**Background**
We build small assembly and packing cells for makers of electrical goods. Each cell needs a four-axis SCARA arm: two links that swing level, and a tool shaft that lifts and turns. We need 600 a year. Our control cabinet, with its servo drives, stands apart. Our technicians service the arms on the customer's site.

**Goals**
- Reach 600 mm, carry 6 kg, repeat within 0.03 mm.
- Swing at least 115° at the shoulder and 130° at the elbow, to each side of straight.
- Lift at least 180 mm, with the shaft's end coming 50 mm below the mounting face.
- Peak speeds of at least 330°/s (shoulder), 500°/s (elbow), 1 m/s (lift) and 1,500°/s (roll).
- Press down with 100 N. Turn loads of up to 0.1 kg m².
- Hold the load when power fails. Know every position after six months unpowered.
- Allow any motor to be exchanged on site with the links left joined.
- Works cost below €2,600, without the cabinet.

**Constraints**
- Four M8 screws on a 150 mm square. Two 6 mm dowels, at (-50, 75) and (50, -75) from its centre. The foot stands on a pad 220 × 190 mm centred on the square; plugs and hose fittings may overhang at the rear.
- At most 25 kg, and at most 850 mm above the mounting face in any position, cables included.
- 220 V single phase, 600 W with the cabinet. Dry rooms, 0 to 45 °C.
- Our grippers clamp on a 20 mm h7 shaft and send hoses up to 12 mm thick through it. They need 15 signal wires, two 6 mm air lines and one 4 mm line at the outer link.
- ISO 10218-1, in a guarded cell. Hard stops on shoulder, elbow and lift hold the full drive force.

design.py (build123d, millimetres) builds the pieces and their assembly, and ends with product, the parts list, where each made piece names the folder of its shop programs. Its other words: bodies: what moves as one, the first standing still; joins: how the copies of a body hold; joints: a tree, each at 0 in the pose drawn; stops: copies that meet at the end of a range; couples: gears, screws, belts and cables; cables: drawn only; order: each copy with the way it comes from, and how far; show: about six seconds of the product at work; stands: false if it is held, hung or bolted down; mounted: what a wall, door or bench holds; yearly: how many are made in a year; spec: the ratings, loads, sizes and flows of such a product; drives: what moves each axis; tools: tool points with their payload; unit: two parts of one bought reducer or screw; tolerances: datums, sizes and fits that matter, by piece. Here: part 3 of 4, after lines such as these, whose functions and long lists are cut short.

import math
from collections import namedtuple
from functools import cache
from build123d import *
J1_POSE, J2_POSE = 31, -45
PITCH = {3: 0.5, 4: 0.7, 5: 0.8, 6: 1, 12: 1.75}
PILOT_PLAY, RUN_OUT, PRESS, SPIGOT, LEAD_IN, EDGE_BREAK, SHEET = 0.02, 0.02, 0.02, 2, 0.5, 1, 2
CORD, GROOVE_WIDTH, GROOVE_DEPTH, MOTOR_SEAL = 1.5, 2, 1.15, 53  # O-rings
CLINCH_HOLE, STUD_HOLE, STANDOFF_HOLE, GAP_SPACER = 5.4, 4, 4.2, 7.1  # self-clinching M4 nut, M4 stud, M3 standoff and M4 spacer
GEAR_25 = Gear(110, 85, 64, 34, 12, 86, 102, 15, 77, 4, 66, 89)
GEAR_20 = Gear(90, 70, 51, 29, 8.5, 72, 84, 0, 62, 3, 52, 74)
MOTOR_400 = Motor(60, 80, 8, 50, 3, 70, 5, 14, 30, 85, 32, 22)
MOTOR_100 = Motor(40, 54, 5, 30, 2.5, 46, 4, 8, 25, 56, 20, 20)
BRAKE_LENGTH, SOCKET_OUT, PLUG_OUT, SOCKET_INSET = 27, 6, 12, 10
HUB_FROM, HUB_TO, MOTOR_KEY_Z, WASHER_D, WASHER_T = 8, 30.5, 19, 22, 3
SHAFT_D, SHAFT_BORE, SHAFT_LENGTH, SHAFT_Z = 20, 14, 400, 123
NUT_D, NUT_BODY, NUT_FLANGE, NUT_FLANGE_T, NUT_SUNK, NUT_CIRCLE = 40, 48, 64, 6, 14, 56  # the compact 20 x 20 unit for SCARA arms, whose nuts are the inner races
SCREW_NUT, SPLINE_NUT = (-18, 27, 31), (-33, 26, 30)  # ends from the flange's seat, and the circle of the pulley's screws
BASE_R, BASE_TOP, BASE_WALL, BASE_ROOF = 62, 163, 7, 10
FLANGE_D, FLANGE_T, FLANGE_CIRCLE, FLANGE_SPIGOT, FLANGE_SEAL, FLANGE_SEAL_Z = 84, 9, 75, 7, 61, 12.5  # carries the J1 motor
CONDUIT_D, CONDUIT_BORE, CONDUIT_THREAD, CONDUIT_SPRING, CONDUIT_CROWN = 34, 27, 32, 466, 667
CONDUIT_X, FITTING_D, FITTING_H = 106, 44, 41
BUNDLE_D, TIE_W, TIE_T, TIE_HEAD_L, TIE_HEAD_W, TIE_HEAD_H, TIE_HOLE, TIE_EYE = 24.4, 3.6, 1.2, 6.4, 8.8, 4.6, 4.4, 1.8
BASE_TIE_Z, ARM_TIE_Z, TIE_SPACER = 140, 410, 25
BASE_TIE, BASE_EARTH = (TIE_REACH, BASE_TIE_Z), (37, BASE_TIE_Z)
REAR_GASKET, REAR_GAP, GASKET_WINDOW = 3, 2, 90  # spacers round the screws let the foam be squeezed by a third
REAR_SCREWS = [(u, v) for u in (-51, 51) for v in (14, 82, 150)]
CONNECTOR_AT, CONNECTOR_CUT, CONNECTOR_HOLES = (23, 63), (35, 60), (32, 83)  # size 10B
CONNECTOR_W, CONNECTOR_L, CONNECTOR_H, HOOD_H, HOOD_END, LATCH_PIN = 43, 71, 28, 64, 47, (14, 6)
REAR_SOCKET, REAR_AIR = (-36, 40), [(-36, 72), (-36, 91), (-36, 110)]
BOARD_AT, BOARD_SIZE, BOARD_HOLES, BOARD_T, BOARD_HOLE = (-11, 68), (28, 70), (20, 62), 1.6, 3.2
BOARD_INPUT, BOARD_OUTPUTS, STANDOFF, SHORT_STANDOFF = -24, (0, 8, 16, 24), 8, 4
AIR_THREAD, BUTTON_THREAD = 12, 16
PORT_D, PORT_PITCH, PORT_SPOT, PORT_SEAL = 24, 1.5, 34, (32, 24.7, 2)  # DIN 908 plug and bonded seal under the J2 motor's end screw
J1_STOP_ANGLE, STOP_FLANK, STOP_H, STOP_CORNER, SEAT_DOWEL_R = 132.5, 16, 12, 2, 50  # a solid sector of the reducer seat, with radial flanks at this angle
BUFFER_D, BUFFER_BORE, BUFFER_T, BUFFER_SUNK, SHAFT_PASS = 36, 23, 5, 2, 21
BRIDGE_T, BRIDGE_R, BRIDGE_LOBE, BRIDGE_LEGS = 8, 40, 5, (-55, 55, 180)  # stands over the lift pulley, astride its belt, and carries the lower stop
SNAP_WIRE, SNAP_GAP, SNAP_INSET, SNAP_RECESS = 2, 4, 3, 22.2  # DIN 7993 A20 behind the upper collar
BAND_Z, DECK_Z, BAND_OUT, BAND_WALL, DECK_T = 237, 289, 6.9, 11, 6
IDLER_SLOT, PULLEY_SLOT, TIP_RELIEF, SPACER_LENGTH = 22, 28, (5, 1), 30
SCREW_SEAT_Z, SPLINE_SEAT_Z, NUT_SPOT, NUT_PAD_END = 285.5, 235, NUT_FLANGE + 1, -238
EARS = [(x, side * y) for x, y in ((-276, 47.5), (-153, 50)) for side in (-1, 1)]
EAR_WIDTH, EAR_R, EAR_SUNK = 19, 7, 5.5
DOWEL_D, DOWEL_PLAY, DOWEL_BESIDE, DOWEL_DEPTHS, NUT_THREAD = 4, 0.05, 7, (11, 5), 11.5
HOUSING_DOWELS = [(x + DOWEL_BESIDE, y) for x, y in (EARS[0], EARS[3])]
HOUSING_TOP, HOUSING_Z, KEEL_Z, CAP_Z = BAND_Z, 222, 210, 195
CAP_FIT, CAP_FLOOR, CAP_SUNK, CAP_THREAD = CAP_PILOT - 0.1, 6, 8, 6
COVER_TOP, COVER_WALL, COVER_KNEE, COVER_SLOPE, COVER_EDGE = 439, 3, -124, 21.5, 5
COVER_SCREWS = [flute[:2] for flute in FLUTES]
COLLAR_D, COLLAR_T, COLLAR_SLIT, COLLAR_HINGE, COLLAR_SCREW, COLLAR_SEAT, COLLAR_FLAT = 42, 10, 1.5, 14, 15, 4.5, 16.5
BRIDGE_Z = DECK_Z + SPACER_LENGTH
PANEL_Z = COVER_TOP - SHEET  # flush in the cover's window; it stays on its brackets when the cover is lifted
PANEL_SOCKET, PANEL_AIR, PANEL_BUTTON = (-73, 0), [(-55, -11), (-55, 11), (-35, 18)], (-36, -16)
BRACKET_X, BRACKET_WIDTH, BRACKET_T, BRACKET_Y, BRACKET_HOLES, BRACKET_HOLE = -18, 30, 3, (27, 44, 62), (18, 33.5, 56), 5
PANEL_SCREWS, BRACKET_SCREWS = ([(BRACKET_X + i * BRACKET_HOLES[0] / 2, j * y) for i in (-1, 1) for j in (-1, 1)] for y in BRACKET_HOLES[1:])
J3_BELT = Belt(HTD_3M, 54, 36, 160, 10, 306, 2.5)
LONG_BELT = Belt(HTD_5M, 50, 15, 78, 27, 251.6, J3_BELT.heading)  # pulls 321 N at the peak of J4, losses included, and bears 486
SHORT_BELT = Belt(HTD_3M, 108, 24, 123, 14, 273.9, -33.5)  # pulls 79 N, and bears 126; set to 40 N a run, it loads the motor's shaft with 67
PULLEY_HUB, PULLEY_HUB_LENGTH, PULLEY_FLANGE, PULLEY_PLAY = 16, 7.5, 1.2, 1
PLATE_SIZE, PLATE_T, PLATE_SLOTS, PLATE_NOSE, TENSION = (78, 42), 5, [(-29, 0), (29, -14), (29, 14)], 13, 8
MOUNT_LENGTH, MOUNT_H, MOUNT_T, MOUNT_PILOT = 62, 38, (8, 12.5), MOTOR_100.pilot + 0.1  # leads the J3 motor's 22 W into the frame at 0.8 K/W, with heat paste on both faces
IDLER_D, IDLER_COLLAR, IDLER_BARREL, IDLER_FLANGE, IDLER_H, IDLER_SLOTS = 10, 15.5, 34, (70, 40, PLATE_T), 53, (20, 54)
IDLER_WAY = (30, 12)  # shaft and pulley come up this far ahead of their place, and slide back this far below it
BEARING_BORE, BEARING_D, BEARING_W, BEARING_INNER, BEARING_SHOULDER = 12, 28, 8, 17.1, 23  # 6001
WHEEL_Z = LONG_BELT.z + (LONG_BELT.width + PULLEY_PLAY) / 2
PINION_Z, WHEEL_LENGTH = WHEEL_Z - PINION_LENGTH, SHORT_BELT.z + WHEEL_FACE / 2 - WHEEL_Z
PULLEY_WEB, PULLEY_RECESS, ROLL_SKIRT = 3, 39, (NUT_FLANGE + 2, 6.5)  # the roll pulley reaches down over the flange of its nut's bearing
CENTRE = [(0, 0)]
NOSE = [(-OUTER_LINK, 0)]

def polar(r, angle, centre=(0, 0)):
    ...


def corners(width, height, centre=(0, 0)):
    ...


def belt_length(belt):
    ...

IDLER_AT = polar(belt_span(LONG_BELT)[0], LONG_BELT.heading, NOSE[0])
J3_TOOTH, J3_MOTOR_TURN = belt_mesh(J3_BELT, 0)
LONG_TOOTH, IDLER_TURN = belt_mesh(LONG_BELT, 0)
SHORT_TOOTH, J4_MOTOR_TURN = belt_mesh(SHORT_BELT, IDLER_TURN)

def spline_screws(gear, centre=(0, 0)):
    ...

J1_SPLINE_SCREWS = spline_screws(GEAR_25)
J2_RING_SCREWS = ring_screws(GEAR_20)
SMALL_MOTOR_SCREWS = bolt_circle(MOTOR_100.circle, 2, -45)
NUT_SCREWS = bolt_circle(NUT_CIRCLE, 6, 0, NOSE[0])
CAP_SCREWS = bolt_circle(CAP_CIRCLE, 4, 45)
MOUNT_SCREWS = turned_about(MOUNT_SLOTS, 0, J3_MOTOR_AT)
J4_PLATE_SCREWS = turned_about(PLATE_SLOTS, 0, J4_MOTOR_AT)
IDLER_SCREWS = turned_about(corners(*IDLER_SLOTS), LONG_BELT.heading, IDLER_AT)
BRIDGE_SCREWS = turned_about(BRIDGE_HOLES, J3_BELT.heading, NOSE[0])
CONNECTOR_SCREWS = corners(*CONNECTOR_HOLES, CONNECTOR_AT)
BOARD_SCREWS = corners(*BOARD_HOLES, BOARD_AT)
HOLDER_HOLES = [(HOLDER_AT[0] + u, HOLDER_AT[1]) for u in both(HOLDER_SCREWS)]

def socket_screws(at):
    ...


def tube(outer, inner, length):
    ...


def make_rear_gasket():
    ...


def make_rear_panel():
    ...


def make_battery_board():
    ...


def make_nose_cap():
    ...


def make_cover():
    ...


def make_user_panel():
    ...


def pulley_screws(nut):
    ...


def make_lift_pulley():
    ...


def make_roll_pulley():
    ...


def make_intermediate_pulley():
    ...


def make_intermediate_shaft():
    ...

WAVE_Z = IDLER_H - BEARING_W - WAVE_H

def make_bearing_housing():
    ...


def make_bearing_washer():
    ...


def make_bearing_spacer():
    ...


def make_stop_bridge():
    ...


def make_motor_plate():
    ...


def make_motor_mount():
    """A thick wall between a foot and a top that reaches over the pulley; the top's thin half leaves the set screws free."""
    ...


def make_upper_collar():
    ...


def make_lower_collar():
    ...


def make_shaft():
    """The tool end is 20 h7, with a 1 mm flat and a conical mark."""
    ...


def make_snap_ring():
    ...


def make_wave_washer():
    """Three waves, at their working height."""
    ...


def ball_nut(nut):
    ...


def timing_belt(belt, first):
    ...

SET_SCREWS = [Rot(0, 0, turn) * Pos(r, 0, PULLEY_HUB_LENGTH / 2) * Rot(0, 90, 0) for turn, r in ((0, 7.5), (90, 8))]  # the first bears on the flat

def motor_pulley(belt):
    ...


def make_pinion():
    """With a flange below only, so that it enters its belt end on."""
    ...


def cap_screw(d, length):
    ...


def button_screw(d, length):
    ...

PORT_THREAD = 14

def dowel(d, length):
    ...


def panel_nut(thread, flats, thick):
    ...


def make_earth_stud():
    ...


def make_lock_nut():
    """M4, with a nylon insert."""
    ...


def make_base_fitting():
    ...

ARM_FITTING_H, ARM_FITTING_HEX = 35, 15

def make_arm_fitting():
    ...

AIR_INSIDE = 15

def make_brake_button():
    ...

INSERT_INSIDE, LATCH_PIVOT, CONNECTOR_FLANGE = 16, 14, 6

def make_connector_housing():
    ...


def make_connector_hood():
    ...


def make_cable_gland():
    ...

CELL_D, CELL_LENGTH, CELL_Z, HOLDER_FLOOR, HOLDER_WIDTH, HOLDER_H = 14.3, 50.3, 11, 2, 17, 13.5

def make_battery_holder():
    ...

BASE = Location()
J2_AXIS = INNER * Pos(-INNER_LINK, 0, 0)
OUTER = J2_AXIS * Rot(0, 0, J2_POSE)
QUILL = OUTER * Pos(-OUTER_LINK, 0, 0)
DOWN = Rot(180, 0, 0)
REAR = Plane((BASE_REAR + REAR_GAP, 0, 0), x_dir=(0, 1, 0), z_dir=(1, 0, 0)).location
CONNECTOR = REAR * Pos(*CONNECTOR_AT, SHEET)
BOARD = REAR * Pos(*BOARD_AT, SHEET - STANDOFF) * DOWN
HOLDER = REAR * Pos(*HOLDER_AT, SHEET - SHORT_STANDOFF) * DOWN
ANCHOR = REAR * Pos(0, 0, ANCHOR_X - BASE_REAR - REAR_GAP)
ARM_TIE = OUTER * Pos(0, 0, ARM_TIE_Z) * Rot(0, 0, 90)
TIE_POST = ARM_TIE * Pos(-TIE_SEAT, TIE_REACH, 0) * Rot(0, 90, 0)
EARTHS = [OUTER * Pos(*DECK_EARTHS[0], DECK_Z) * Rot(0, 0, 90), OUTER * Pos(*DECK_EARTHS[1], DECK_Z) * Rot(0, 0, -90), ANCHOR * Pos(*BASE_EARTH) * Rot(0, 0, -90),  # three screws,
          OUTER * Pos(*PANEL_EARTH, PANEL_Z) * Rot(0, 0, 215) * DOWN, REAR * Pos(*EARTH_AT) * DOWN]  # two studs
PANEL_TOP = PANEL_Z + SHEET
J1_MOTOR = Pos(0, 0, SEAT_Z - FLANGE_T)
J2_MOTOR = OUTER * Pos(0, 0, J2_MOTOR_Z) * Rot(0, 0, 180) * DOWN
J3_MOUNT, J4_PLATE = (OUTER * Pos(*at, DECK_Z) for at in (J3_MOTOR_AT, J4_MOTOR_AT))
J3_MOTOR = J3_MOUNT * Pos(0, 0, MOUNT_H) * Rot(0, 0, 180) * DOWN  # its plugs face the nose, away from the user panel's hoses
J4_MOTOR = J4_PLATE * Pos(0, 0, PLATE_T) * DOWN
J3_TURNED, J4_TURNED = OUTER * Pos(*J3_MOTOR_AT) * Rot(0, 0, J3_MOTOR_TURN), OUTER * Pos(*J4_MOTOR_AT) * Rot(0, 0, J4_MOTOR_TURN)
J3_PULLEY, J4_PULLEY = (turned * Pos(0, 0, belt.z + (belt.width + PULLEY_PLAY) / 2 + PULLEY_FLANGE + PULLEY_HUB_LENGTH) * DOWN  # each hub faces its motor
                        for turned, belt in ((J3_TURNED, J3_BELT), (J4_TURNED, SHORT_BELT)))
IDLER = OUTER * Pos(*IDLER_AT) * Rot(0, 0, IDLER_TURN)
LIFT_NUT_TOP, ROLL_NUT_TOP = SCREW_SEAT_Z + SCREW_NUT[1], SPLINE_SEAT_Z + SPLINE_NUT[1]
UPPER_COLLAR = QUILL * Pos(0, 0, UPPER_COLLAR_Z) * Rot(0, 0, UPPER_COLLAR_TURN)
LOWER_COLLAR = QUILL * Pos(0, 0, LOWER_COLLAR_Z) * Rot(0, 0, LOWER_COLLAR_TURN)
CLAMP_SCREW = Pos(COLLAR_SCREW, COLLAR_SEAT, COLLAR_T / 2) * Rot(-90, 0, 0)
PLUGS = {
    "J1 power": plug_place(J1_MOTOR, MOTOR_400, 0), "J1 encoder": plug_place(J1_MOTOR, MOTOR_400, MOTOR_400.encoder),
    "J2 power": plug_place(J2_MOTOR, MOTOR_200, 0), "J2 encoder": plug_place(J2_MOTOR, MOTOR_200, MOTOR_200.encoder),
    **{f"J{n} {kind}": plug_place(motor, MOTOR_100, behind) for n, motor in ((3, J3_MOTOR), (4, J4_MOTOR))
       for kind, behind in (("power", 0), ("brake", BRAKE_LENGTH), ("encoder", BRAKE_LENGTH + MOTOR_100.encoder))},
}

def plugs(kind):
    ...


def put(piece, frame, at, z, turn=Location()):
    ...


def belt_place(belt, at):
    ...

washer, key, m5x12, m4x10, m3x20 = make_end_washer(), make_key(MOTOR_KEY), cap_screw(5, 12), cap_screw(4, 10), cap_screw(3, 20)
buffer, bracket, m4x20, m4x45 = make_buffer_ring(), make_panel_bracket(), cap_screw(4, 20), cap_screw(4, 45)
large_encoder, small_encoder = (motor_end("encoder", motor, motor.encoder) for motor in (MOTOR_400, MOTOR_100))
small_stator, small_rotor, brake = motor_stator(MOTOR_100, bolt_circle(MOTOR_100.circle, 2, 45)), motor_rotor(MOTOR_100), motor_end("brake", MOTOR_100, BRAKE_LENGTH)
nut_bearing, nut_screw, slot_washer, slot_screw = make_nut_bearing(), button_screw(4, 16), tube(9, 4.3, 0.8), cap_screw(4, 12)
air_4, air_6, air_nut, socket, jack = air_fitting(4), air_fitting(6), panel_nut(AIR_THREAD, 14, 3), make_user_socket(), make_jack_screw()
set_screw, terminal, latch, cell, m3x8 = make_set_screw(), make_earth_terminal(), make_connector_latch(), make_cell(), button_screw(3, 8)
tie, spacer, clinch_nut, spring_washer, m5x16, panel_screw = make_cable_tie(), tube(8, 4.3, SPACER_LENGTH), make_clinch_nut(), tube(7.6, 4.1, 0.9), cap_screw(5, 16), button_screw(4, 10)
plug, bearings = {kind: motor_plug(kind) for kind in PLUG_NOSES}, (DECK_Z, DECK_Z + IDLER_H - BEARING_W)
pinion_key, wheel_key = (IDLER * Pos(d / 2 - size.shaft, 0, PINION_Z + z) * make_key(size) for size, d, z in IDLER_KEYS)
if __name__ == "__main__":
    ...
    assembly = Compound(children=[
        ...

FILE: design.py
        *put(cap_screw(5, 20), OUTER, EARS, HOUSING_Z + EAR_SUNK, DOWN),  # Housing screw
        *put(dowel(DOWEL_D, 14), OUTER, HOUSING_DOWELS, HOUSING_TOP - 4),  # Housing dowel
        QUILL * Pos(0, 0, CAP_Z) * make_nose_cap(),  # Nose cap-1
        *put(cap_screw(3, 12), QUILL, CAP_SCREWS, CAP_Z + CAP_SUNK, DOWN),  # Nose cap screw
        *[QUILL * Pos(0, 0, z) * buffer for z in (CAP_Z + BUFFER_SUNK - BUFFER_T, BRIDGE_Z + BRIDGE_T)],  # Buffer ring
        QUILL * Pos(0, 0, BRIDGE_Z) * Rot(0, 0, J3_BELT.heading) * make_stop_bridge(),  # Stop bridge-1
        *put(spacer, OUTER, BRIDGE_SCREWS, DECK_Z),  # Bridge spacer
        *put(m4x45, OUTER, BRIDGE_SCREWS, BRIDGE_Z + BRIDGE_T),  # Bridge screw, thread lock

        QUILL * Pos(0, 0, SHAFT_Z) * make_shaft(),  # Shaft-1
        UPPER_COLLAR * make_upper_collar(),  # Upper collar-1
        UPPER_COLLAR * Pos(0, 0, COLLAR_T - SNAP_INSET) * make_snap_ring(),  # Snap ring-1
        LOWER_COLLAR * make_lower_collar(),  # Lower collar-1
        *[place * CLAMP_SCREW * slot_screw for place in (UPPER_COLLAR, LOWER_COLLAR)],  # Collar screw, thread lock
        QUILL * Pos(0, 0, SCREW_SEAT_Z) * nut_bearing,  # Screw nut bearing-1
        QUILL * Pos(0, 0, SCREW_SEAT_Z) * ball_nut(SCREW_NUT),  # Screw nut-1
        QUILL * Pos(0, 0, SPLINE_SEAT_Z) * nut_bearing,  # Spline nut bearing-1
        QUILL * Pos(0, 0, SPLINE_SEAT_Z) * ball_nut(SPLINE_NUT),  # Spline nut-1
        *put(nut_screw, OUTER, NUT_SCREWS, SCREW_SEAT_Z + NUT_FLANGE_T),  # Nut screw
        *put(nut_screw, OUTER, NUT_SCREWS, SPLINE_SEAT_Z + NUT_FLANGE_T),  # Nut screw
        QUILL * Pos(0, 0, LIFT_NUT_TOP) * make_lift_pulley(),  # Lift pulley-1
        QUILL * Pos(0, 0, ROLL_NUT_TOP) * make_roll_pulley(),  # Roll pulley-1
        *put(panel_screw, QUILL, pulley_screws(SCREW_NUT), LIFT_NUT_TOP + PULLEY_WEB),  # Pulley screw, thread lock
        *put(panel_screw, QUILL, pulley_screws(SPLINE_NUT), ROLL_NUT_TOP + PULLEY_WEB),  # Pulley screw, thread lock

        J3_MOUNT * make_motor_mount(),  # Motor mount-1
        J4_PLATE * make_motor_plate(),  # Motor plate-1
        *put(slot_washer, OUTER, MOUNT_SCREWS + J4_PLATE_SCREWS + IDLER_SCREWS, DECK_Z + PLATE_T),  # Slot washer
        *put(slot_screw, OUTER, MOUNT_SCREWS + J4_PLATE_SCREWS + IDLER_SCREWS, DECK_Z + PLATE_T + 0.8),  # Slot screw
        *put(slot_screw, J3_MOUNT, SMALL_MOTOR_SCREWS, MOUNT_H + MOTOR_100.flange),  # Mount motor screw
        *put(m4x10, J4_PLATE, SMALL_MOTOR_SCREWS, PLATE_T + MOTOR_100.flange),  # Small motor screw
        J3_MOTOR * small_stator,  # J3 motor stator-1
        J3_TURNED * Pos(0, 0, DECK_Z + MOUNT_H) * DOWN * small_rotor,  # J3 motor rotor-1
        J3_MOTOR * Pos(0, 0, -MOTOR_100.stator) * brake,  # J3 brake-1
        J3_MOTOR * Pos(0, 0, -MOTOR_100.stator - BRAKE_LENGTH) * small_encoder,  # J3 encoder-1
        J4_MOTOR * small_stator,  # J4 motor stator-1
        J4_TURNED * Pos(0, 0, DECK_Z + PLATE_T) * DOWN * small_rotor,  # J4 motor rotor-1
        J4_MOTOR * Pos(0, 0, -MOTOR_100.stator) * brake,  # J4 brake-1
        J4_MOTOR * Pos(0, 0, -MOTOR_100.stator - BRAKE_LENGTH) * small_encoder,  # J4 encoder-1
        J3_PULLEY * motor_pulley(J3_BELT),  # J3 motor pulley-1
        J4_PULLEY * motor_pulley(SHORT_BELT),  # J4 motor pulley-1
        *[pulley * place * set_screw for pulley in (J3_PULLEY, J4_PULLEY) for place in SET_SCREWS],  # Set screw, thread lock
        belt_place(J3_BELT, NOSE[0]) * timing_belt(J3_BELT, J3_TOOTH),  # J3 belt-1
        belt_place(LONG_BELT, NOSE[0]) * timing_belt(LONG_BELT, LONG_TOOTH),  # J4 long belt-1
        belt_place(SHORT_BELT, IDLER_AT) * timing_belt(SHORT_BELT, SHORT_TOOTH),  # J4 short belt-1

        OUTER * Pos(*IDLER_AT, DECK_Z) * Rot(0, 0, LONG_BELT.heading) * make_bearing_housing(),  # Bearing housing-1
        *[IDLER * Pos(0, 0, z) * tube(BEARING_D, BEARING_INNER + 0.1, BEARING_W) for z in bearings],  # Bearing outer ring
        *[IDLER * Pos(0, 0, z) * tube(BEARING_INNER, BEARING_BORE, BEARING_W) for z in bearings],  # Bearing inner ring
        IDLER * Pos(0, 0, DECK_Z + WAVE_Z) * make_wave_washer(),  # Wave washer-1
        IDLER * Pos(0, 0, PINION_Z) * make_intermediate_shaft(),  # Intermediate shaft-1
        IDLER * Pos(0, 0, WHEEL_Z) * make_intermediate_pulley(),  # Intermediate pulley-1
        pinion_key,  # Pinion key-1
        wheel_key,  # Pulley key-1
        IDLER * Pos(0, 0, PINION_Z) * make_pinion(),  # Intermediate pinion-1
        IDLER * Pos(0, 0, DECK_Z + BEARING_W) * make_bearing_spacer(),  # Bearing spacer-1
        IDLER * Pos(0, 0, PINION_Z - WASHER_T) * washer,  # End washer-3
        IDLER * Pos(0, 0, PINION_Z - WASHER_T) * DOWN * m5x12,  # End screw, thread lock-3
        IDLER * Pos(0, 0, DECK_Z + IDLER_H) * make_bearing_washer(),  # Bearing washer-1
        IDLER * Pos(0, 0, DECK_Z + IDLER_H + WASHER_T) * cap_screw(6, 12),  # Bearing screw, thread lock-1

        OUTER * make_cover(),  # Cover-1
        *put(panel_screw, OUTER, COVER_SCREWS, DECK_Z + COVER_WALL),  # Cover screw, nylon patch
        *[OUTER * Pos(BRACKET_X, 0, DECK_Z) * Rot(0, 0, turn) * bracket for turn in (0, 180)],  # Panel bracket
        *put(m4x10, OUTER, BRACKET_SCREWS, DECK_Z + BRACKET_T),  # Bracket screw
        *put(clinch_nut, OUTER, PANEL_SCREWS, PANEL_Z - BRACKET_T, DOWN) + put(clinch_nut, REAR, CONNECTOR_SCREWS, 0, DOWN),  # Clinch nut
        *[place * Rot(90, 0, 0) * tie for place in (ARM_TIE, Pos(CONDUIT_X, 0, BASE_TIE_Z))],  # Harness tie
        TIE_POST * DOWN * tube(8, 4.3, TIE_SPACER),  # Tie spacer-1
        TIE_POST * Pos(0, 0, -TIE_SPACER - BRACKET_T) * DOWN * cap_screw(4, 35),  # Arm tie screw-1
        TIE_POST * Pos(0, 0, TIE_EYE) * make_lock_nut(),  # Tie nut-1
        *put(m4x10, ANCHOR, [BASE_TIE], TIE_EYE),  # Base tie screw
        OUTER * Pos(0, 0, PANEL_Z) * make_user_panel(),  # User panel-1
        *put(button_screw(4, 8), OUTER, PANEL_SCREWS, PANEL_TOP),  # User panel screw
        OUTER * Pos(0, 0, PANEL_TOP) * make_arm_fitting(),  # Arm conduit fitting-1
        OUTER * Pos(0, 0, PANEL_Z - 6) * panel_nut(CONDUIT_THREAD, 40, 6),  # Conduit locknut-1
        Pos(CONDUIT_X, 0, BASE_TOP) * make_base_fitting(),  # Base conduit fitting-1
        *put(make_brake_button(), OUTER, [PANEL_BUTTON], PANEL_TOP),  # Brake release button
        *put(panel_nut(BUTTON_THREAD, 18, 3), OUTER, [PANEL_BUTTON], PANEL_Z - 3),  # Button nut
        *put(air_4, OUTER, PANEL_AIR[2:], PANEL_TOP) + put(air_4, REAR, REAR_AIR[2:], SHEET),  # Air fitting 4 mm
        *put(air_6, OUTER, PANEL_AIR[:2], PANEL_TOP) + put(air_6, REAR, REAR_AIR[:2], SHEET),  # Air fitting 6 mm
        *put(air_nut, OUTER, PANEL_AIR, PANEL_Z - 3) + put(air_nut, REAR, REAR_AIR, -3),  # Air fitting nut
        *put(socket, OUTER, [PANEL_SOCKET], PANEL_TOP) + put(socket, REAR, [REAR_SOCKET], SHEET),  # User socket
        *put(jack, OUTER, socket_screws(PANEL_SOCKET), PANEL_TOP) + put(jack, REAR, socket_screws(REAR_SOCKET), SHEET),  # Jack screw
        *[PLUGS[name] * plug["power"] for name in plugs("power")],  # Motor plug
        *[PLUGS[name] * plug["encoder"] for name in plugs("encoder")],  # Encoder plug
        *[PLUGS[name] * plug["brake"] for name in plugs("brake")],  # Brake plug
        *[place * terminal for place in EARTHS],  # Earth terminal
        *[place * Pos(0, 0, 0.8) * spring_washer for place in EARTHS],  # Earth washer
        *[place * Pos(0, 0, 1.7) * m4x10 for place in EARTHS[:3]],  # Earth screw
        *[place * Pos(0, 0, -SHEET) * make_earth_stud() for place in EARTHS[3:]],  # Earth stud
        *[place * Pos(0, 0, 1.7) * panel_nut(4, 7, 3.2) for place in EARTHS[3:]],  # Earth nut

        REAR * Pos(0, 0, -REAR_GAP) * make_rear_gasket(),  # Rear gasket-1
        *put(tube(GAP_SPACER, 4.3, REAR_GAP + SHEET), REAR, REAR_SCREWS, -REAR_GAP),  # Gasket spacer
        REAR * make_rear_panel(),  # Rear panel-1
        *put(button_screw(4, 12), REAR, REAR_SCREWS, SHEET),  # Rear panel screw
        CONNECTOR * make_connector_housing(),  # Connector housing-1
        *put(panel_screw, REAR, CONNECTOR_SCREWS, SHEET + CONNECTOR_FLANGE),  # Connector screw
        CONNECTOR * Pos(0, 0, CONNECTOR_H) * make_connector_hood(),  # Connector hood-1
        *[CONNECTOR * Rot(0, 0, turn) * latch for turn in (0, 180)],  # Connector latch
        CONNECTOR * Pos(0, 0, CONNECTOR_H + HOOD_H) * Rot(0, 0, 30) * make_cable_gland(),  # Cable gland-1

        *put(tube(STANDOFF_HOLE, 3, STANDOFF), REAR, BOARD_SCREWS, SHEET, DOWN),  # Standoff
        BOARD * make_battery_board(),  # Battery board-1
        *put(m3x8, BOARD, corners(*BOARD_HOLES), BOARD_T),  # Board screw
        *put(tube(STANDOFF_HOLE, 3, SHORT_STANDOFF), REAR, HOLDER_HOLES, SHEET, DOWN),  # Holder standoff
        HOLDER * make_battery_holder(),  # Battery holder-1
        *put(button_screw(3, 6), REAR, HOLDER_HOLES, SHEET - SHORT_STANDOFF - HOLDER_FLOOR, DOWN),  # Holder screw
        HOLDER * Pos(-CELL_LENGTH / 2, 0, CELL_Z) * Rot(0, 90, 0) * cell,  # Lithium cell-1
    ])


# ==== Harness

def spot(body, frame, at, way):
    return [body, [round(v, 2) for v in (frame * Pos(*at)).position], [round(v, 3) for v in (frame * Pos(*way)).position - frame.position]]


CONDUIT_RUN = J2_AXIS.position - Vector(CONDUIT_X, 0, 0)
ARCH = Plane((CONDUIT_X, 0, 0), x_dir=CONDUIT_RUN, z_dir=(0, 0, 1)).location
ARCH_TURN = math.degrees(math.atan2(CONDUIT_RUN.Y, CONDUIT_RUN.X)) - J1_POSE - J2_POSE
BUNDLE_R, INNER_LAYER_R, LAY = 9.2, 5.1, 170  # the bundle is laid in a loose half turn along the conduit


def arch(angle, r, low, high):
    """The way through the conduit, up from the base and over in half an ellipse, for what ends in the outer arm at this angle and radius."""
    a, b = CONDUIT_RUN.length / 2, CONDUIT_CROWN - CONDUIT_SPRING
    (out, beside), *over, last = (polar(r, angle - ARCH_TURN + LAY * (1 - k / 7)) for k in range(8))
    way = [spot("base", ARCH, (-out, beside, z), (0, 0, 1)) for z in low]
    for turn, (out, beside) in zip(range(0, 180, 30), over):
        c, s = polar(1, turn)
        way.append(spot("base" if turn < 60 else "inner arm", ARCH, (a - (a + out) * c, beside, CONDUIT_SPRING + (b + out) * s), (s * a / b, 0, c)))
    return way + [spot("outer arm", ARCH, (2 * a + last[0], last[1], z), (0, 0, -1)) for z in high]


def from_connector(u, v):
    return [spot("base", CONNECTOR, (u, v, -INSERT_INSIDE), (0, 0, -1))]


def to_plug(name):
    return [spot("base" if name.startswith("J1") else "outer arm", PLUGS[name], (PLUG_OUT, 0, 0), (-1, 0, 0))]


def cable(d, finish, *legs):
    return {"d": d, "finish": finish, "through": [point for leg in legs for point in leg]}


def copies(name, first, last=None):
    return [f"{name}-{k}" for k in (range(first, last + 1) if last else range(1, first + 1))]


# The cabinet's two-channel stop is of category 1: the drives brake along the path, and after half a second it cuts all four and drops both brakes.
# Whenever a drive is cut, trips or loses its supply, its relay shorts the motor's three phases, so that J1 and J2 never coast into their stops.
# Supply, all from the cabinet through the main connector; the cabinet fuses each rail:
#   drive 1, 3 x 200 V, 2.8 A (8.4 A peak)  -> J1 power lead, 4 x 0.75 mm2 with earth
#   drive 2, 3 x 200 V, 1.6 A (4.8 A peak)  -> J2 power lead, 4 x 0.5 mm2 with earth
#   drives 3 and 4, 3 x 200 V, 1.1 A each (3.3 A peak; 3.1 A gives the 12 N m of J4) -> J3 and J4 power leads, 4 x 0.5 mm2 with earth
#   5 V, 0.15 A from each drive's encoder port, with its serial pair -> the four encoder leads
#   24 V, 0.3 A each from the brake outputs of drives 3 and 4 -> J3 and J4 brake leads; the release button's lead switches both on in the cabinet
#   3.6 V, 0.4 mA from one lithium cell, through the fuse, diode and resistor of the battery board -> four pairs that join the encoder leads at the connector
#   protective earth -> a lead each to the rear panel's stud, the base and the outer arm's deck, and one from the deck to the user panel's stud
# All that ends on the rear panel lies in a loop, so that the panel can be drawn back and tilted to change the cell, with the supply off.
CONTACTS = [(u, v) for v in (22, 11, 0, -11, -22) for u in (-10, 0, 10)]
LEADS = [("J3 encoder", 4.5, 99), ("J3 brake", 3, 72), ("J3 power", 5, 44), ("J2 power", 5, 322), ("J2 encoder", 4.5, 353), ("earth", 2.5, 18),
         ("button", 3, 233), ("J4 power", 5, 260), ("J4 encoder", 4.5, 291)]  # diameter, and place in the bundle; in the order of the contacts
HOSES = [(6, 203), (6, 163), (4, 130)]


def in_base(x, y, z, way=(0, 0, 1)):
    return [spot("base", BASE, (x, y, z), way)]


def in_arm(x, y, z, way):
    return [spot("outer arm", OUTER, (x, y, z), way)]


def tie_to_tie(angle, r=BUNDLE_R):
    return arch(angle, r, (BASE_TIE_Z, BASE_TOP + FITTING_H), (PANEL_TOP + ARM_FITTING_H, ARM_TIE_Z))


def over_from(loop, way):
    """From the far point of a loop in the base, in an S up to the tie."""
    (x, y, z), start = Vector(way[0][1]) - Vector(loop[-1][1]), Vector(loop[-1][1])
    return loop + in_base(*(start + Vector(x, y, z) / 2), (2 * x * z, 2 * y * z, z * z - x * x - y * y)) + way


def u_turn(angle, r, at, z):
    """From the arm's tie down and up again, to a part of the user panel that ends at z."""
    (x, y), half = polar(r, angle), math.dist(polar(r, angle), at) / 2
    return in_arm((x + at[0]) / 2, (y + at[1]) / 2, ARM_TIE_Z - half, (at[0] - x, at[1] - y, 0)) + in_arm(*at, ARM_TIE_Z, (0, 0, 1)) + in_arm(*at, z, (0, 0, 1))


def lead_loop(u, v):
    return from_connector(u, v) + in_base(60 + 0.35 * v, CONNECTOR_AT[0] + u - 4, 89 + 0.5 * v)


def coil(contact, z0, z1):
    """One flat turn between the connector and the J1 motor."""
    return from_connector(*contact) + [point for k in range(4) for point in in_base(*polar(23, -90 - 90 * k, (82, 27)), z0 + (z1 - z0) * k / 3, (*polar(1, 180 - 90 * k), 0))]


def hose_loop(at, way):
    z, (x, y, _) = at[1], way[0][1]
    return ([spot("base", REAR, (*at, SHEET - AIR_INSIDE), (0, 0, -1))] + in_base(86, -49, z, (-1, 0, 0)) + in_base(62, -29, (z + 112) / 2, (0, 1, (112 - z) / 60))
            + in_base(x - 21, y + 1, 117, (1, 0, 0.25)) + way)


def to_earth(n, body="base"):
    return [spot(body, EARTHS[n], (16, 0, 2.2), (-1, 0, 0))]


def lead_colour(name):
    return "orange rubber" if "power" in name else "green rubber" if "encoder" in name else "yellow rubber" if "earth" in name else "grey rubber"


def round_j3(z):
    """Along the far side of the J3 motor, and in half a turn to a plug at its front."""
    return in_arm(-100, 44, z, (-1, 0, 0)) + in_arm(-140, 44, z, (-1, 0, 0)) + in_arm(-159, 26, z, (0, -1, 0))


IN_ARM = {"J2 power": in_arm(-32, -5, 360, (-1, -0.1, -0.2)) + in_arm(-67, -5, 330, (0, 0.15, -1)), "J2 encoder": in_arm(-30, 4, 369, (-1, 0, 0)) + in_arm(-66, 3, 350, (0, -0.1, -1)),
          "J3 encoder": in_arm(-12, 23, 392, (-0.7, 0.7, 0)) + in_arm(-38, 34, 398, (-1, 0.2, 0.3)) + round_j3(415),
          "J3 brake": in_arm(-7, 25, 384, (-0.7, 0.7, -0.1)) + in_arm(-38, 34, 386, (-1, 0.2, 0.2)) + round_j3(400),
          "J3 power": in_arm(-3, 22, 376, (-0.6, 0.6, -0.5)) + in_arm(-38, 34, 371, (-1, 0.2, 0)) + round_j3(373), "J4 power": in_arm(-14, -24, 364, (-0.5, -0.4, -0.8)),
          "J4 encoder": in_arm(-10, -31, 389, (-0.8, -0.5, -0.3)), "J4 brake": in_arm(-3, -9, 381, (-0.4, -0.5, -0.8)) + in_arm(-26, -20, 369, (-1, -0.35, -0.1)),
          "earth": in_arm(-36, 18, 354, (-0.6, 0.3, -0.8)) + in_arm(-52, 28, 310, (0, 0.1, -1))}
ENDS = {**{name: to_plug(name) for name in PLUGS}, "earth": to_earth(0, "outer arm"), "button": u_turn(LEADS[6][2], BUNDLE_R, PANEL_BUTTON, PANEL_TOP - 22)}
CABLES = [
    cable(CONDUIT_D, "black plastic", arch(0, 0, [BASE_TOP + FITTING_H - 10], [PANEL_TOP + ARM_FITTING_H - 10])),
    *[cable(d, lead_colour(name), over_from(lead_loop(*contact), tie_to_tie(angle)), IN_ARM.get(name, []), ENDS[name]) for (name, d, angle), contact in zip(LEADS, CONTACTS)],
    cable(3, lead_colour("brake"), over_from(lead_loop(*CONTACTS[10]), tie_to_tie(275, INNER_LAYER_R)), IN_ARM["J4 brake"], ENDS["J4 brake"]),
    cable(6, lead_colour("power"), coil(CONTACTS[9], 55, 44), ENDS["J1 power"]),
    cable(4.5, lead_colour("encoder"), coil(CONTACTS[12], 30, 20), ENDS["J1 encoder"]),
    cable(2.5, lead_colour("earth"), from_connector(*CONTACTS[11]), in_base(90, 46, 60, (-1, 0, 0)), in_base(62, 46, 84), to_earth(2)),
    cable(2.5, lead_colour("earth"), from_connector(*CONTACTS[14]), in_base(106, 30, 31, (0, -0.7, -0.7)), to_earth(4)),
    cable(2.5, lead_colour("earth"), [spot("outer arm", EARTHS[3], (16, 0, 2.2), (1, 0, 0))], in_arm(-80, -48, 421, (0, 0, -1)), in_arm(-54, -56, 303, (0, 0, -1)), to_earth(1, "outer arm")),
    cable(7, "black rubber", over_from([spot("base", REAR, (*REAR_SOCKET, -9), (0, 0, -1))] + in_base(56, -10, 86), tie_to_tie(0, 0)), u_turn(0, 0, PANEL_SOCKET, PANEL_Z - 9)),
    *[cable(d, "blue plastic", hose_loop(rear, tie_to_tie(angle)), u_turn(angle, BUNDLE_R, top, PANEL_TOP - AIR_INSIDE)) for (d, angle), rear, top in zip(HOSES, REAR_AIR, PANEL_AIR)],
    cable(2, "red rubber", [spot("base", HOLDER, (-CELL_LENGTH / 2 - 3, 0, 7), (-1, 0, 0))], in_base(111, -25, 108, (-0.3, 0, -1)), [spot("base", BOARD, (0, BOARD_INPUT, BOARD_T), (0, 0, -1))]),
    *[cable(2, "red rubber", [spot("base", BOARD, (0, v, BOARD_T), (0, 0, 1))], in_base(102, 1, BOARD_AT[1] - v, (0, 1, 0)), [spot("base", CONNECTOR, (-14, -v, -INSERT_INSIDE), (0, 0, 1))]) for v in BOARD_OUTPUTS],
]


# ==== The product

def made(name, material, finish):
    return name, {"folder": name.lower().replace(" ", "_"), "material": material, "finish": finish}


def bought(name, what, finish=None, grams=None, material="steel", **more):
    return name, {"bought": what, **({"finish": finish, "grams": grams, "material": material} if finish else {}), **more}


def threads(d, at, z0, z1, male=False, pitch=None):
    return [{"male": male, "d": d, "pitch": pitch or PITCH[d], "from": [x, y, z0], "to": [x, y, z1]} for x, y in at]


def outer_thread(d, pitch, length):
    return threads(d, CENTRE, 0, -length, True, pitch)


J1_GEAR = "strain wave reducer, hat unit 25, 80 to 1, 63 N m, with crossed roller bearing"
J2_GEAR = "strain wave reducer, hat unit 20, 50 to 1, 25 N m, with crossed roller bearing"
J1_SERVO = "AC servo motor 400 W, 200 V, 1.27 N m, 3000 rpm, 60 flange, with oil seal and absolute encoder"
J2_SERVO = "AC servo motor 200 W, 200 V, 0.64 N m, 3000 rpm, 60 flange, with oil seal and absolute encoder"
SMALL_SERVO = "AC servo motor 100 W, 200 V, 0.32 N m, 3000 rpm, 40 flange, with absolute encoder and 24 V spring brake 0.32 N m"
SPLINE = "ball screw spline 20 x 20, 400 long, bore 14, C5, with two rotary nuts"
PLUG_10B = "heavy duty connector size 10B, 42 contacts 10 A 250 V, with housing, hood and latches"
SHAFT_END = threads(5, CENTRE, MOTOR_400.reach, MOTOR_400.reach - 12)
SET_THREADS = [{"male": False, "d": 4, "pitch": PITCH[4], "from": [*polar(4, turn), PULLEY_HUB_LENGTH / 2], "to": [*polar(PULLEY_HUB / 2, turn), PULLEY_HUB_LENGTH / 2]} for turn in (0, 90)]
CAST = "aluminium A356"  # a maker also heat treats the castings to T6 before milling
BAR, STEEL, FREE_STEEL = "aluminium 6061-T6", "steel DC01", "free-cutting steel 11SMnPb30"

PIECES = dict([
    made("Base", CAST, "white paint"), made("Inner arm", CAST, "white paint"), made("Outer arm frame", CAST, "white paint"), made("Cover", "ABS V0", "white plastic"),
    made("Lower housing", CAST, "#8f9092 paint"), made("Nose cap", BAR, "#b4b5b7 paint"), made("Reducer seat", BAR, "aluminium"), made("Bearing housing", BAR, "aluminium"),
    made("Lift pulley", BAR, "aluminium"), made("Roll pulley", BAR, "aluminium"), made("Intermediate pulley", BAR, "aluminium"), made("Intermediate shaft", "steel C45", "blackened steel"),
    made("Bearing spacer", FREE_STEEL, "blackened steel"), made("Motor flange", BAR, "aluminium"), made("End washer", FREE_STEEL, "blackened steel"),
    made("Bearing washer", FREE_STEEL, "blackened steel"), made("Upper collar", FREE_STEEL, "nickel"), made("Lower collar", FREE_STEEL, "nickel"), made("Stop dog", "structural steel S355", "zinc steel"), made("Motor plate", "mild steel S235", "zinc steel"),
    made("Inner arm cover", STEEL, "white paint"), made("Belt cover", STEEL, "#8f9092 paint"), made("Rear panel", STEEL, "white paint"), made("User panel", STEEL, "#8f9092 paint"),
    made("Panel bracket", "mild steel S235", "zinc steel"), made("Rear gasket", "foam", "black foam"), made("Buffer pad", "TPU", "black rubber"),
    made("Buffer sleeve", "TPU", "grey rubber"), made("Buffer ring", "TPU", "grey rubber"), made("Battery board", "FR4", "green plastic"),
    made("Stop bridge", BAR, "aluminium"), made("Front belt cover", STEEL, "#8f9092 paint"), made("Motor mount", BAR, "aluminium"), made("Pinion cover", STEEL, "#8f9092 paint"),

    bought("J1 circular spline", J1_GEAR, "grey steel", 560, threads=threads(4, J1_SPLINE_SCREWS, 0, 11)),
    bought("J1 flexspline", J1_GEAR, "grey steel", 580),
    bought("J1 wave generator", J1_GEAR, "bright steel", 230),
    bought("J2 circular spline", J2_GEAR, "grey steel", 330, threads=threads(3, spline_screws(GEAR_20), 0, 11)),
    bought("J2 flexspline", J2_GEAR, "grey steel", 350, threads=threads(3, J2_RING_SCREWS, GEAR_20.length, GEAR_20.length - 12)),
    bought("J2 wave generator", J2_GEAR, "bright steel", 150),
    bought("J1 motor stator", J1_SERVO, "black paint", 900), bought("J1 motor rotor", J1_SERVO, "bright steel", 380, threads=SHAFT_END), bought("J1 encoder", J1_SERVO, "black plastic", 90, "plastic"),
    bought("J2 motor stator", J2_SERVO, "black paint", 640), bought("J2 motor rotor", J2_SERVO, "bright steel", 270, threads=SHAFT_END), bought("J2 encoder", J2_SERVO, "black plastic", 90, "plastic"),
    *[bought(f"J{n} {part}", SMALL_SERVO, *more) for n in (3, 4)
      for part, *more in (("motor stator", "black paint", 340), ("motor rotor", "bright steel", 100), ("encoder", "black plastic", 50, "plastic"), ("brake", "grey steel", 200))],
    bought("Shaft", SPLINE, "bright steel", 450, "hardened steel"),
    bought("Screw nut", SPLINE, "bright steel", 260, threads=threads(4, pulley_screws(SCREW_NUT), SCREW_NUT[1], SCREW_NUT[1] - 8)),
    bought("Spline nut", SPLINE, "bright steel", 200, threads=threads(4, pulley_screws(SPLINE_NUT), SPLINE_NUT[1], SPLINE_NUT[1] - 8)),
    bought("Screw nut bearing", SPLINE, "bright steel", 130), bought("Spline nut bearing", SPLINE, "bright steel", 130),
    *[bought(name, f"timing belt {belt.profile.name}, {belt.profile.pitch} mm pitch, {belt.width} wide, endless, {belt_length(belt)} long, {belt.teeth} teeth", "black rubber", grams, "rubber", flexible=True)
      for name, belt, grams in (("J3 belt", J3_BELT, 11), ("J4 long belt", LONG_BELT, 39), ("J4 short belt", SHORT_BELT, 13))],
    *[bought(name, f"timing pulley {belt.profile.name}, {belt.small} teeth, {belt.width} mm belt, bore 8", "aluminium", grams, "aluminium 6061", threads=SET_THREADS)
      for name, belt, grams in (("J3 motor pulley", J3_BELT, 32), ("J4 motor pulley", SHORT_BELT, 19))],
    bought("Intermediate pinion", f"timing pulley {LONG_BELT.profile.name}, {LONG_BELT.small} teeth, {LONG_BELT.width} mm belt, bore {IDLER_D}, keyway, one flange, steel", "blackened steel", 63),
    bought("Bearing outer ring", "BEARING 6001"), bought("Bearing inner ring", "BEARING 6001"),
    bought("Wave washer", "wave spring washer for bearing 6001, 27.6 x 23 x 0.3, 40 N", "bright steel", 0.4, "spring steel", flexible=True),
    bought("Snap ring", "round wire snap ring DIN 7993 A20, on a shaft 20, wire 2", "bright steel", 1.4, "spring steel"),
    bought("Motor key", "feather key for a 14 shaft, round ends, 5 square, 16 long", "bright steel", 3), bought("Pulley key", "feather key for a 12 shaft, round ends, 4 square, 12 long", "bright steel", 1.4),
    bought("Pinion key", "feather key for a 10 shaft, round ends, 3 square, 14 long", "bright steel", 1),
    *[bought(name, f"aluminium round spacer M4 x {length}, plain, outside 8", "aluminium", length / 10, "aluminium 6061") for name, length in (("Bridge spacer", SPACER_LENGTH), ("Tie spacer", TIE_SPACER))],
    bought("Screw plug", "screw plug DIN908 M24x1.5, steel, hexagon socket 12", "zinc steel", 59, "mild steel S235", threads=threads(PORT_D, CENTRE, -1.5 * PORT_PITCH, -PORT_THREAD, True, PORT_PITCH)),
    bought("Plug seal", "bonded seal M24, 24.7 x 32 x 2, steel with NBR lip", "zinc steel", 4),
    bought("Gasket spacer", f"self-clinching standoff for M4, {REAR_GAP + SHEET} long, unthreaded, barrel {GAP_SPACER}, steel", "zinc steel", 0.8),
    bought("Seat dowel", "hardened dowel pin 8 m6 x 20, steel, ISO 8734", "bright steel", 7.9, "hardened steel, 60 HRC"),
    *[bought(name, f"ORING {bore}x{CORD}") for name, bore in (("J1 spline O-ring", GEAR_25.spline_seal), ("J1 arm O-ring", GEAR_25.ring_seal), ("J2 spline O-ring", GEAR_20.spline_seal), ("J2 arm O-ring", GEAR_20.ring_seal),
                                                                     ("Motor O-ring", MOTOR_SEAL), ("Flange O-ring", FLANGE_SEAL))],
    *[bought(name, size) for size, names in {
        "ISO4762 M3x12": ["Nose cap screw"], "ISO4762 M3x20": ["J2 spline screw", "J2 ring screw"], "ISO4762 M4x10": ["Bracket screw", "Small motor screw", "Earth screw", "Base tie screw"],
        "ISO4762 M4x12": ["Collar screw, thread lock", "Slot screw", "Mount motor screw"], "ISO4762 M4x20": ["J1 spline screw", "Flange screw"], "ISO4762 M4x35": ["J1 ring screw", "Arm tie screw"], "ISO4762 M12x20": ["Stop bolt"],
        "ISO4762 M4x45": ["Dog screw", "Bridge screw, thread lock"], "ISO4762 M5x12": ["End screw, thread lock"], "ISO4762 M5x16": ["J1 motor screw", "J2 motor screw"], "ISO4762 M5x20": ["Seat screw", "Housing screw"],
        "ISO4762 M6x12": ["Bearing screw, thread lock"], "ISO7380 M3x6": ["Holder screw"], "ISO7380 M3x8": ["Sheet screw", "Board screw"], "ISO7380 M4x8": ["User panel screw"], "ISO7380 M4x16": ["Nut screw"],
        "ISO7380 M4x10": ["Cover screw, nylon patch", "Connector screw", "Pulley screw, thread lock"], "ISO7380 M4x12": ["Rear panel screw"], "ISO4026 M4x4": ["Set screw, thread lock"], "ISO7089 M4": ["Slot washer"], "ISO4032 M4": ["Earth nut"],
        "ISO10511 M4": ["Tie nut"], "ISO2338 4x14": ["Housing dowel"], "CLINCH M4": ["Clinch nut"], "STUD M4x8": ["Earth stud"], "STANDOFF M3x8": ["Standoff"], "STANDOFF M3x4": ["Holder standoff"],
    }.items() for name in names],

    bought("Base conduit fitting", "swivel conduit fitting M32 x 1.5 for 34 conduit, round", "black plastic", 50, "PA6", threads=outer_thread(CONDUIT_THREAD, 1.5, 9)),
    bought("Arm conduit fitting", "swivel conduit fitting M32 x 1.5 for 34 conduit, hexagon", "black plastic", 32, "PA6", threads=outer_thread(CONDUIT_THREAD, 1.5, 10)),
    bought("Conduit locknut", "locknut M32 x 1.5", "black plastic", 4, "PA6", threads=threads(CONDUIT_THREAD, CENTRE, 0, 6, pitch=1.5)),
    bought("Brake release button", "panel push button 16 mm, momentary, raised, 24 V 3 A", "#c4c5c7 plastic", 14, threads=outer_thread(BUTTON_THREAD, 1, 10)),
    bought("Button nut", "panel nut M16 x 1", "nickel", 2, "brass", threads=threads(BUTTON_THREAD, CENTRE, 0, 3, pitch=1)),
    *[bought(f"Air fitting {hose} mm", f"push-in bulkhead fitting M12 x 1, {hose} mm tube, 10 bar", "nickel", 13, "brass", threads=outer_thread(AIR_THREAD, 1, 9)) for hose in (4, 6)],
    bought("Air fitting nut", "panel nut M12 x 1", "nickel", 1.5, "brass", threads=threads(AIR_THREAD, CENTRE, 0, 3, pitch=1)),
    bought("User socket", "D-sub socket, 15 contacts, 3 A", "nickel", 9, threads=threads(3, socket_screws((0, 0)), -SHEET, -SHEET - 4)),
    bought("Jack screw", "D-sub jack screw M3 x 6", "nickel", 0.8, "brass", threads=outer_thread(3, 0.5, 6)),
    bought("Motor plug", "keyed servo power plug, 4 contacts, 250 V 10 A, latching", "black plastic", 4, "PA6"),
    bought("Encoder plug", "keyed servo encoder plug, 6 contacts, 30 V 1 A, latching", "black plastic", 4, "PA6"),
    bought("Brake plug", "keyed servo brake plug, 2 contacts, 30 V 3 A, latching", "black plastic", 4, "PA6"),
    bought("Earth terminal", "crimp ring terminal M4, 0.5-1.5 mm2", "tin", 0.8, "copper"),
    bought("Earth washer", "spring lock washer M4, DIN 127 B, 4.1 x 7.6 x 0.9", "zinc steel", 0.2),
    bought("Harness tie", f"nylon cable tie with an M4 screw eye, strap 3.6, 180 N, closed on a {BUNDLE_D} bundle", "white plastic", 0.8, "PA6"),
    bought("Connector housing", PLUG_10B, "#5c5d5f paint", 190, "zinc"),
    bought("Connector hood", PLUG_10B, "#5c5d5f paint", 230, "zinc", threads=threads(25, CENTRE, HOOD_H, HOOD_H - 10, pitch=1.5)),
    bought("Connector latch", PLUG_10B, "zinc steel", 20),
    bought("Cable gland", "brass cable gland M25 x 1.5", "nickel", 60, "brass", threads=outer_thread(25, 1.5, 8)),
    bought("Battery holder", "battery holder 1 x AA, with leads and plug", "black plastic", 6, "ABS"),
    bought("Lithium cell", "primary cell ER14505, AA size, 3.6 V 2.6 Ah", "purple plastic", 18),
])


def one(*names):
    return [f"{name}-1" for name in names]


def step(what, way, travel=60, frame=BASE):
    return {"put": what, "from": spot("", frame, (0, 0, 0), way)[2], "travel": travel}


def above(what, travel=60):
    return step(what, (0, 0, 1), travel)


def below(what, travel=60):
    return step(what, (0, 0, -1), travel)


def behind(what, travel=40):
    return step(what, (1, 0, 0), travel)


def ahead(what, travel=40):
    return step(what, (-1, 0, 0), travel)


def group(name, *steps):
    return {"group": name, "steps": list(steps)}


def looped(belt):
    """An endless belt is laid by hand round its pulleys, in the open, with the small one slid in."""
    return {"put": one(belt), "in_place": "wound"}


def along(what, frame, *moves):
    """A way in of several straight moves, given from the place outward."""
    return {"put": what, "path": [spot("", frame, (0, 0, 0), move)[2] for move in moves]}


def keyed_motor(n, *more):
    return group(f"J{n} motor", {"put": one(f"J{n} motor stator", f"J{n} motor rotor", f"J{n} encoder")}, step([f"Motor key-{n}"], (1, 0, 0), 20, (J1_MOTOR, J2_MOTOR)[n - 1]), *more)


def wave_generator_steps(n, way):
    return [way(one(f"J{n} wave generator")), way([f"End washer-{n}"]), way([f"End screw, thread lock-{n}"])]


def belt_motor(n, carrier, screw, pulley):
    k = 2 * n - 5
    return group(f"J{n} motor", {"put": one(carrier)}, above(one(*[f"J{n} {part}" for part in ("motor stator", "motor rotor", "brake", "encoder")])),
                 above(copies(screw, 2), 120), below(one(f"J{n} motor pulley"), 40),
                 step([f"Set screw, thread lock-{k}"], (1, 0, 0), 40, pulley), step([f"Set screw, thread lock-{k + 1}"], (0, 1, 0), 40, pulley))


def earth(n, way, screw):
    return [way([f"Earth terminal-{n}"]), way([f"Earth washer-{n}"]), way([screw])]


PLUG_COPIES = {name: f"{piece}-{k + 1}" for kind, piece in (("power", "Motor plug"), ("encoder", "Encoder plug"), ("brake", "Brake plug")) for k, name in enumerate(plugs(kind))}

# Each wave generator is oval, and enters its reducer at the toothed end. That of J2 goes on from below, once the motor is in its pilot, and stays in the reducer when the motor is changed:
# The screw nut stays on the shaft; the spline nut, whose balls are caged, slides on over its end.
# The long J4 belt is laid on the roll pulley on the bench, and rides up with the lower housing, drawn back by a finger through the hatch. With the bearing housing slid forward,
# the pinion then enters its slack loop through the hatch, in view. Both J4 belts are gauged and tensioned with the three covers off, the long one first.
# The J1 motor comes out through the foot with its flange and wave generator, and both arms stay on; the foot's dowels put the robot back in its place.
# The upper collar is slid past the shaft's groove, and drawn up over the snap ring before it is clamped.
ORDER = [
    {"put": one("Base")},
    keyed_motor(1, above(one("Motor O-ring")), above(one("Motor flange")), below(copies("J1 motor screw", 4), 130), above(one("Flange O-ring")), *wave_generator_steps(1, above)),
    group("seat", {"put": one("Reducer seat")}, below(one("Seat dowel")), above(one("J1 spline O-ring"))),
    group("shoulder", {"put": one("Inner arm")}, below(one("J1 arm O-ring")), below(one("J1 circular spline", "J1 flexspline")), below(one("Stop dog")),
          below(copies("Dog screw", 2) + copies("J1 ring screw", 10)), below(["@seat"]), below(copies("J1 spline screw", 16)), below(["@J1 motor"]), below(copies("Flange screw", 4), 130),
          above(one("Stop bolt")), above(one("Buffer sleeve"))),
    above(["@shoulder"], 200), below(copies("Seat screw", 6), 150),
    *[along([pad], BASE, (*polar(20, side * STOP_FLANK), 0), (0, 0, -20), (80, 0, 0)) for side, pad in zip((-1, 1), copies("Buffer pad", 2))],
    keyed_motor(2),
    belt_motor(3, "Motor mount", "Mount motor screw", J3_PULLEY),
    belt_motor(4, "Motor plate", "Small motor screw", J4_PULLEY),
    group("bearing unit", {"put": one("Bearing housing")}, below(one("Bearing outer ring", "Bearing inner ring")), above(one("Bearing spacer", "Wave washer")), above(["Bearing outer ring-2", "Bearing inner ring-2"])),
    group("intermediate shaft", {"put": one("Intermediate shaft")}, step(one("Pulley key"), (1, 0, 0), 20, IDLER), below(one("Intermediate pulley")), step(one("Pinion key"), (1, 0, 0), 20, IDLER)),
    group("spline housing", {"put": one("Lower housing")}, above(one("Spline nut bearing", "Spline nut")), above(copies("Nut screw", 7, 12)), above(one("Roll pulley")),
          above(copies("Pulley screw, thread lock", 5, 8)), below(one("Nose cap")), below(copies("Nose cap screw", 4)), below(one("Buffer ring")), above(one("J4 long belt"))),
    group("stop bridge", {"put": one("Stop bridge")}, above(["Buffer ring-2"])),
    group("outer arm", {"put": one("Outer arm frame")}, below(one("J2 arm O-ring")), below(one("J2 circular spline", "J2 flexspline")), above(copies("J2 ring screw", 12)),
          above(["Motor O-ring-2"]), above(["@J2 motor"], 90), above(copies("J2 motor screw", 4), 110), *wave_generator_steps(2, below),
          above(one("Shaft", "Screw nut bearing", "Screw nut"), 180), above(copies("Nut screw", 6)), above(one("Lift pulley"), 240), above(copies("Pulley screw, thread lock", 4)),
          along(["@intermediate shaft"], OUTER, (0, 0, -IDLER_WAY[1]), (*polar(-IDLER_WAY[0], LONG_BELT.heading), 0), (0, 0, -120)),
          above(["@bearing unit"]), above(one("Bearing washer")), above(one("Bearing screw, thread lock")), above(["@J4 motor"]), above(copies("Slot washer", 4, 10)), above(copies("Slot screw", 4, 10)),
          looped("J4 short belt"), below(copies("Housing dowel", 2)), below(["@spline housing"], 160), below(copies("Housing screw", 4)),
          below(one("Intermediate pinion")), below(["End washer-3"]), below(["End screw, thread lock-3"]), below(one("Front belt cover", "Belt cover", "Pinion cover")), below(copies("Sheet screw", 8, 16)),
          above(["@J3 motor"]), looped("J3 belt"), above(copies("Slot washer", 3)), above(copies("Slot screw", 3)),
          above(copies("Bridge spacer", 3)), above(["@stop bridge"], 220), above(copies("Bridge screw, thread lock", 3))),
    above(one("J2 spline O-ring")), above(["@outer arm"]), below(copies("J2 spline screw", 16)), below(one("Plug seal")), below(one("Screw plug")), below(one("Inner arm cover")), below(copies("Sheet screw", 7)),
    *earth(1, above, "Earth screw-1"), *earth(2, above, "Earth screw-2"),
    *[step([PLUG_COPIES[name]], (1, 0, 0), 8, place) for name, place in PLUGS.items()],
    *[group(f"bracket {k}", {"put": [f"Panel bracket-{k}"]}, below([f"Clinch nut-{n}" for n in nuts], 20), *more) for k, nuts, more in (
        (1, (2, 4), []), (2, (1, 3), [step(one(name), (0, side, 0), 45, OUTER) for name, side in (("Arm tie screw", -1), ("Tie spacer", 1), ("Harness tie", 1), ("Tie nut", 1))]))],
    above(["@bracket 1"]), above(["@bracket 2"]), above(copies("Bracket screw", 4), 170),
    group("user panel", {"put": one("User panel")}, above(one("Earth stud")), *earth(4, below, "Earth nut-1"), above(one("Arm conduit fitting", "Brake release button", "Air fitting 4 mm") + copies("Air fitting 6 mm", 2)),
          below(one("Conduit locknut", "Button nut", "User socket") + copies("Air fitting nut", 3)), above(copies("Jack screw", 2))),
    above(["@user panel"]), above(copies("User panel screw", 4)), above(one("Cover"), 260), above(copies("Cover screw, nylon patch", 4), 170), above(one("Base conduit fitting")),
    behind(["Harness tie-2"], 60), behind(["Base tie screw-1"], 60), *earth(3, behind, "Earth screw-3"),
    group("rear panel", {"put": one("Rear panel")}, behind(copies("Standoff", 4) + copies("Holder standoff", 2) + copies("Gasket spacer", 6) + ["Earth stud-2"]), ahead(copies("Clinch nut", 5, 8)),
          ahead(one("Rear gasket")), behind(["Air fitting 4 mm-2", *copies("Air fitting 6 mm", 3, 4)]), ahead(["User socket-2", *copies("Air fitting nut", 4, 6)]), behind(copies("Jack screw", 3, 4)),
          behind(one("Connector housing", "Connector hood") + copies("Connector latch", 2)), behind(copies("Connector screw", 4), 100), behind(one("Cable gland")),
          *earth(5, ahead, "Earth nut-2"), ahead(one("Battery board", "Battery holder")), ahead(copies("Board screw", 4) + copies("Holder screw", 2)), ahead(one("Lithium cell"))),
    behind(["@rear panel"], 60), behind(copies("Rear panel screw", 6)),
    above(one("Upper collar")), above(one("Snap ring")), step(one("Collar screw, thread lock"), (0, 1, 0), 40, UPPER_COLLAR),
    below(one("Lower collar")), step(["Collar screw, thread lock-2"], (0, 1, 0), 40, LOWER_COLLAR),
]


def hinge(name, on, moves, frame, **more):
    return {"name": name, "type": "hinge", "on": on, "moves": moves, "at": spot("", frame, (0, 0, 0), (0, 0, 1))[1], "axis": [0, 0, 1], **more}


def seat(d, at, z, size="H7", position=RUN_OUT):
    """A bore or spigot that centres a reducer, a motor or a ball nut."""
    return {"at": [*at, z], "d": d, "size": size, "position": position}


def on_spigot(gear, z, *features):
    """An arm is measured from the face and the spigot that seat on its reducer."""
    d = gear.recess - PILOT_PLAY
    return {"datums": [[*polar(gear.ring / 2 - 1, gear.ring_start + 15), z], [d / 2, 0, z - 1]], "features": [{"at": [0, 0, z - 1], "d": d, "size": "js7"}, *features]}


def drive(n, rated, peak, speed, **more):
    return {"joint": f"J{n}", "by": one(f"J{n} motor stator", f"J{n} motor rotor"), "rated": rated, "peak": peak, "speed": speed, **more}


product = {
    "name": "Four-axis SCARA robot arm, 6 kg, 600 mm",
    "yearly": 600,
    "pieces": PIECES,
    "bodies": {
        "base": one("Base"),
        "J1 rotor": one("J1 motor rotor", "J1 wave generator", "Motor key", "End washer", "End screw, thread lock"),
        "inner arm": one("Inner arm", "J1 flexspline", "J1 arm O-ring", "Stop dog", "Inner arm cover", "Stop bolt", "Buffer sleeve", "J2 circular spline", "J2 spline O-ring", "Plug seal", "Screw plug")
        + copies("J1 ring screw", 10) + copies("Dog screw", 2) + copies("Sheet screw", 7) + copies("J2 spline screw", 16),
        "J2 rotor": one("J2 motor rotor", "J2 wave generator") + ["Motor key-2", "End washer-2", "End screw, thread lock-2"],
        "outer arm": one("Outer arm frame", "J2 flexspline", "J2 arm O-ring", "J2 motor stator", "J2 encoder", "Front belt cover", "Belt cover", "Lower housing", "Nose cap", "Stop bridge",
                         "Screw nut bearing", "Spline nut bearing", "J3 motor stator", "J3 brake", "J3 encoder", "J4 motor stator", "J4 brake", "J4 encoder", "J3 belt", "J4 long belt", "J4 short belt",
                         "Bearing housing", "Wave washer", "Cover", "User panel", "Arm conduit fitting", "Conduit locknut", "Brake release button", "Button nut", "Air fitting 4 mm", "User socket",
                         "Earth stud", "Earth nut", "Harness tie", "Tie spacer", "Arm tie screw", "Tie nut", "Motor mount", "Motor plate", "Pinion cover")
        + [name for piece, count in {"J2 ring screw": 12, "J2 motor screw": 4, "Housing screw": 4, "Housing dowel": 2, "Nose cap screw": 4, "Nut screw": 12,
                                     "Slot washer": 10, "Slot screw": 10, "Mount motor screw": 2, "Small motor screw": 2, "Bearing outer ring": 2, "Cover screw, nylon patch": 4, "Panel bracket": 2,
                                     "Bracket screw": 4, "Clinch nut": 4, "User panel screw": 4, "Air fitting 6 mm": 2, "Air fitting nut": 3, "Jack screw": 2, "Buffer ring": 2, "Bridge spacer": 3,
                                     "Bridge screw, thread lock": 3, "Earth screw": 2}.items() for name in copies(piece, count)]
        + [f"Earth {part}-{n}" for part in ("terminal", "washer") for n in (1, 2, 4)] + [copy for name, copy in PLUG_COPIES.items() if not name.startswith("J1")]
        + copies("Sheet screw", 8, 16) + ["Motor O-ring-2"],
        "spline nut": one("Spline nut", "Roll pulley") + copies("Pulley screw, thread lock", 5, 8),
        "shaft": one("Shaft", "Upper collar", "Snap ring", "Lower collar") + copies("Collar screw, thread lock", 2),
        "screw nut": one("Screw nut", "Lift pulley") + copies("Pulley screw, thread lock", 4),
        "J3 rotor": one("J3 motor rotor", "J3 motor pulley") + copies("Set screw, thread lock", 2),
        "intermediate shaft": one("Intermediate shaft", "Intermediate pulley", "Intermediate pinion", "Pulley key", "Pinion key", "Bearing spacer", "Bearing washer", "Bearing screw, thread lock")
        + copies("Bearing inner ring", 2) + ["End washer-3", "End screw, thread lock-3"],
        "J4 rotor": one("J4 motor rotor", "J4 motor pulley") + copies("Set screw, thread lock", 3, 4),
    },
    "joins": [
        ["Seat dowel-1", "Reducer seat-1", "press"], ["Buffer sleeve-1", "Stop bolt-1", "press"], *[[pad, "Reducer seat-1", "glue"] for pad in copies("Buffer pad", 2)],
        ["Buffer ring-1", "Nose cap-1", "glue"], ["Buffer ring-2", "Stop bridge-1", "glue"], ["Rear gasket-1", "Rear panel-1", "glue"],
        *[[name, "Outer arm frame-1", "press"] for name in copies("Housing dowel", 2)],
        ["Bearing outer ring-1", "Bearing housing-1", "press"], ["Intermediate pulley-1", "Intermediate shaft-1", "press"], ["Earth stud-1", "User panel-1", "press"],
        *[[name, "Rear panel-1", "press"] for name in copies("Standoff", 4) + copies("Holder standoff", 2) + copies("Gasket spacer", 6) + copies("Clinch nut", 5, 8) + ["Earth stud-2"]],
        *[[f"Clinch nut-{k}", f"Panel bracket-{k % 2 + 1}", "press"] for k in (1, 2, 3, 4)],
        ["Lithium cell-1", "Battery holder-1", "snap"], ["Snap ring-1", "Shaft-1", "snap"],
        *[[name, "Shaft-1", "clamp"] for name in one("Upper collar", "Lower collar")],
        *[[copy, name.replace("power", "motor stator") + "-1", "press"] for name, copy in PLUG_COPIES.items()],  # each plug also latches
    ],
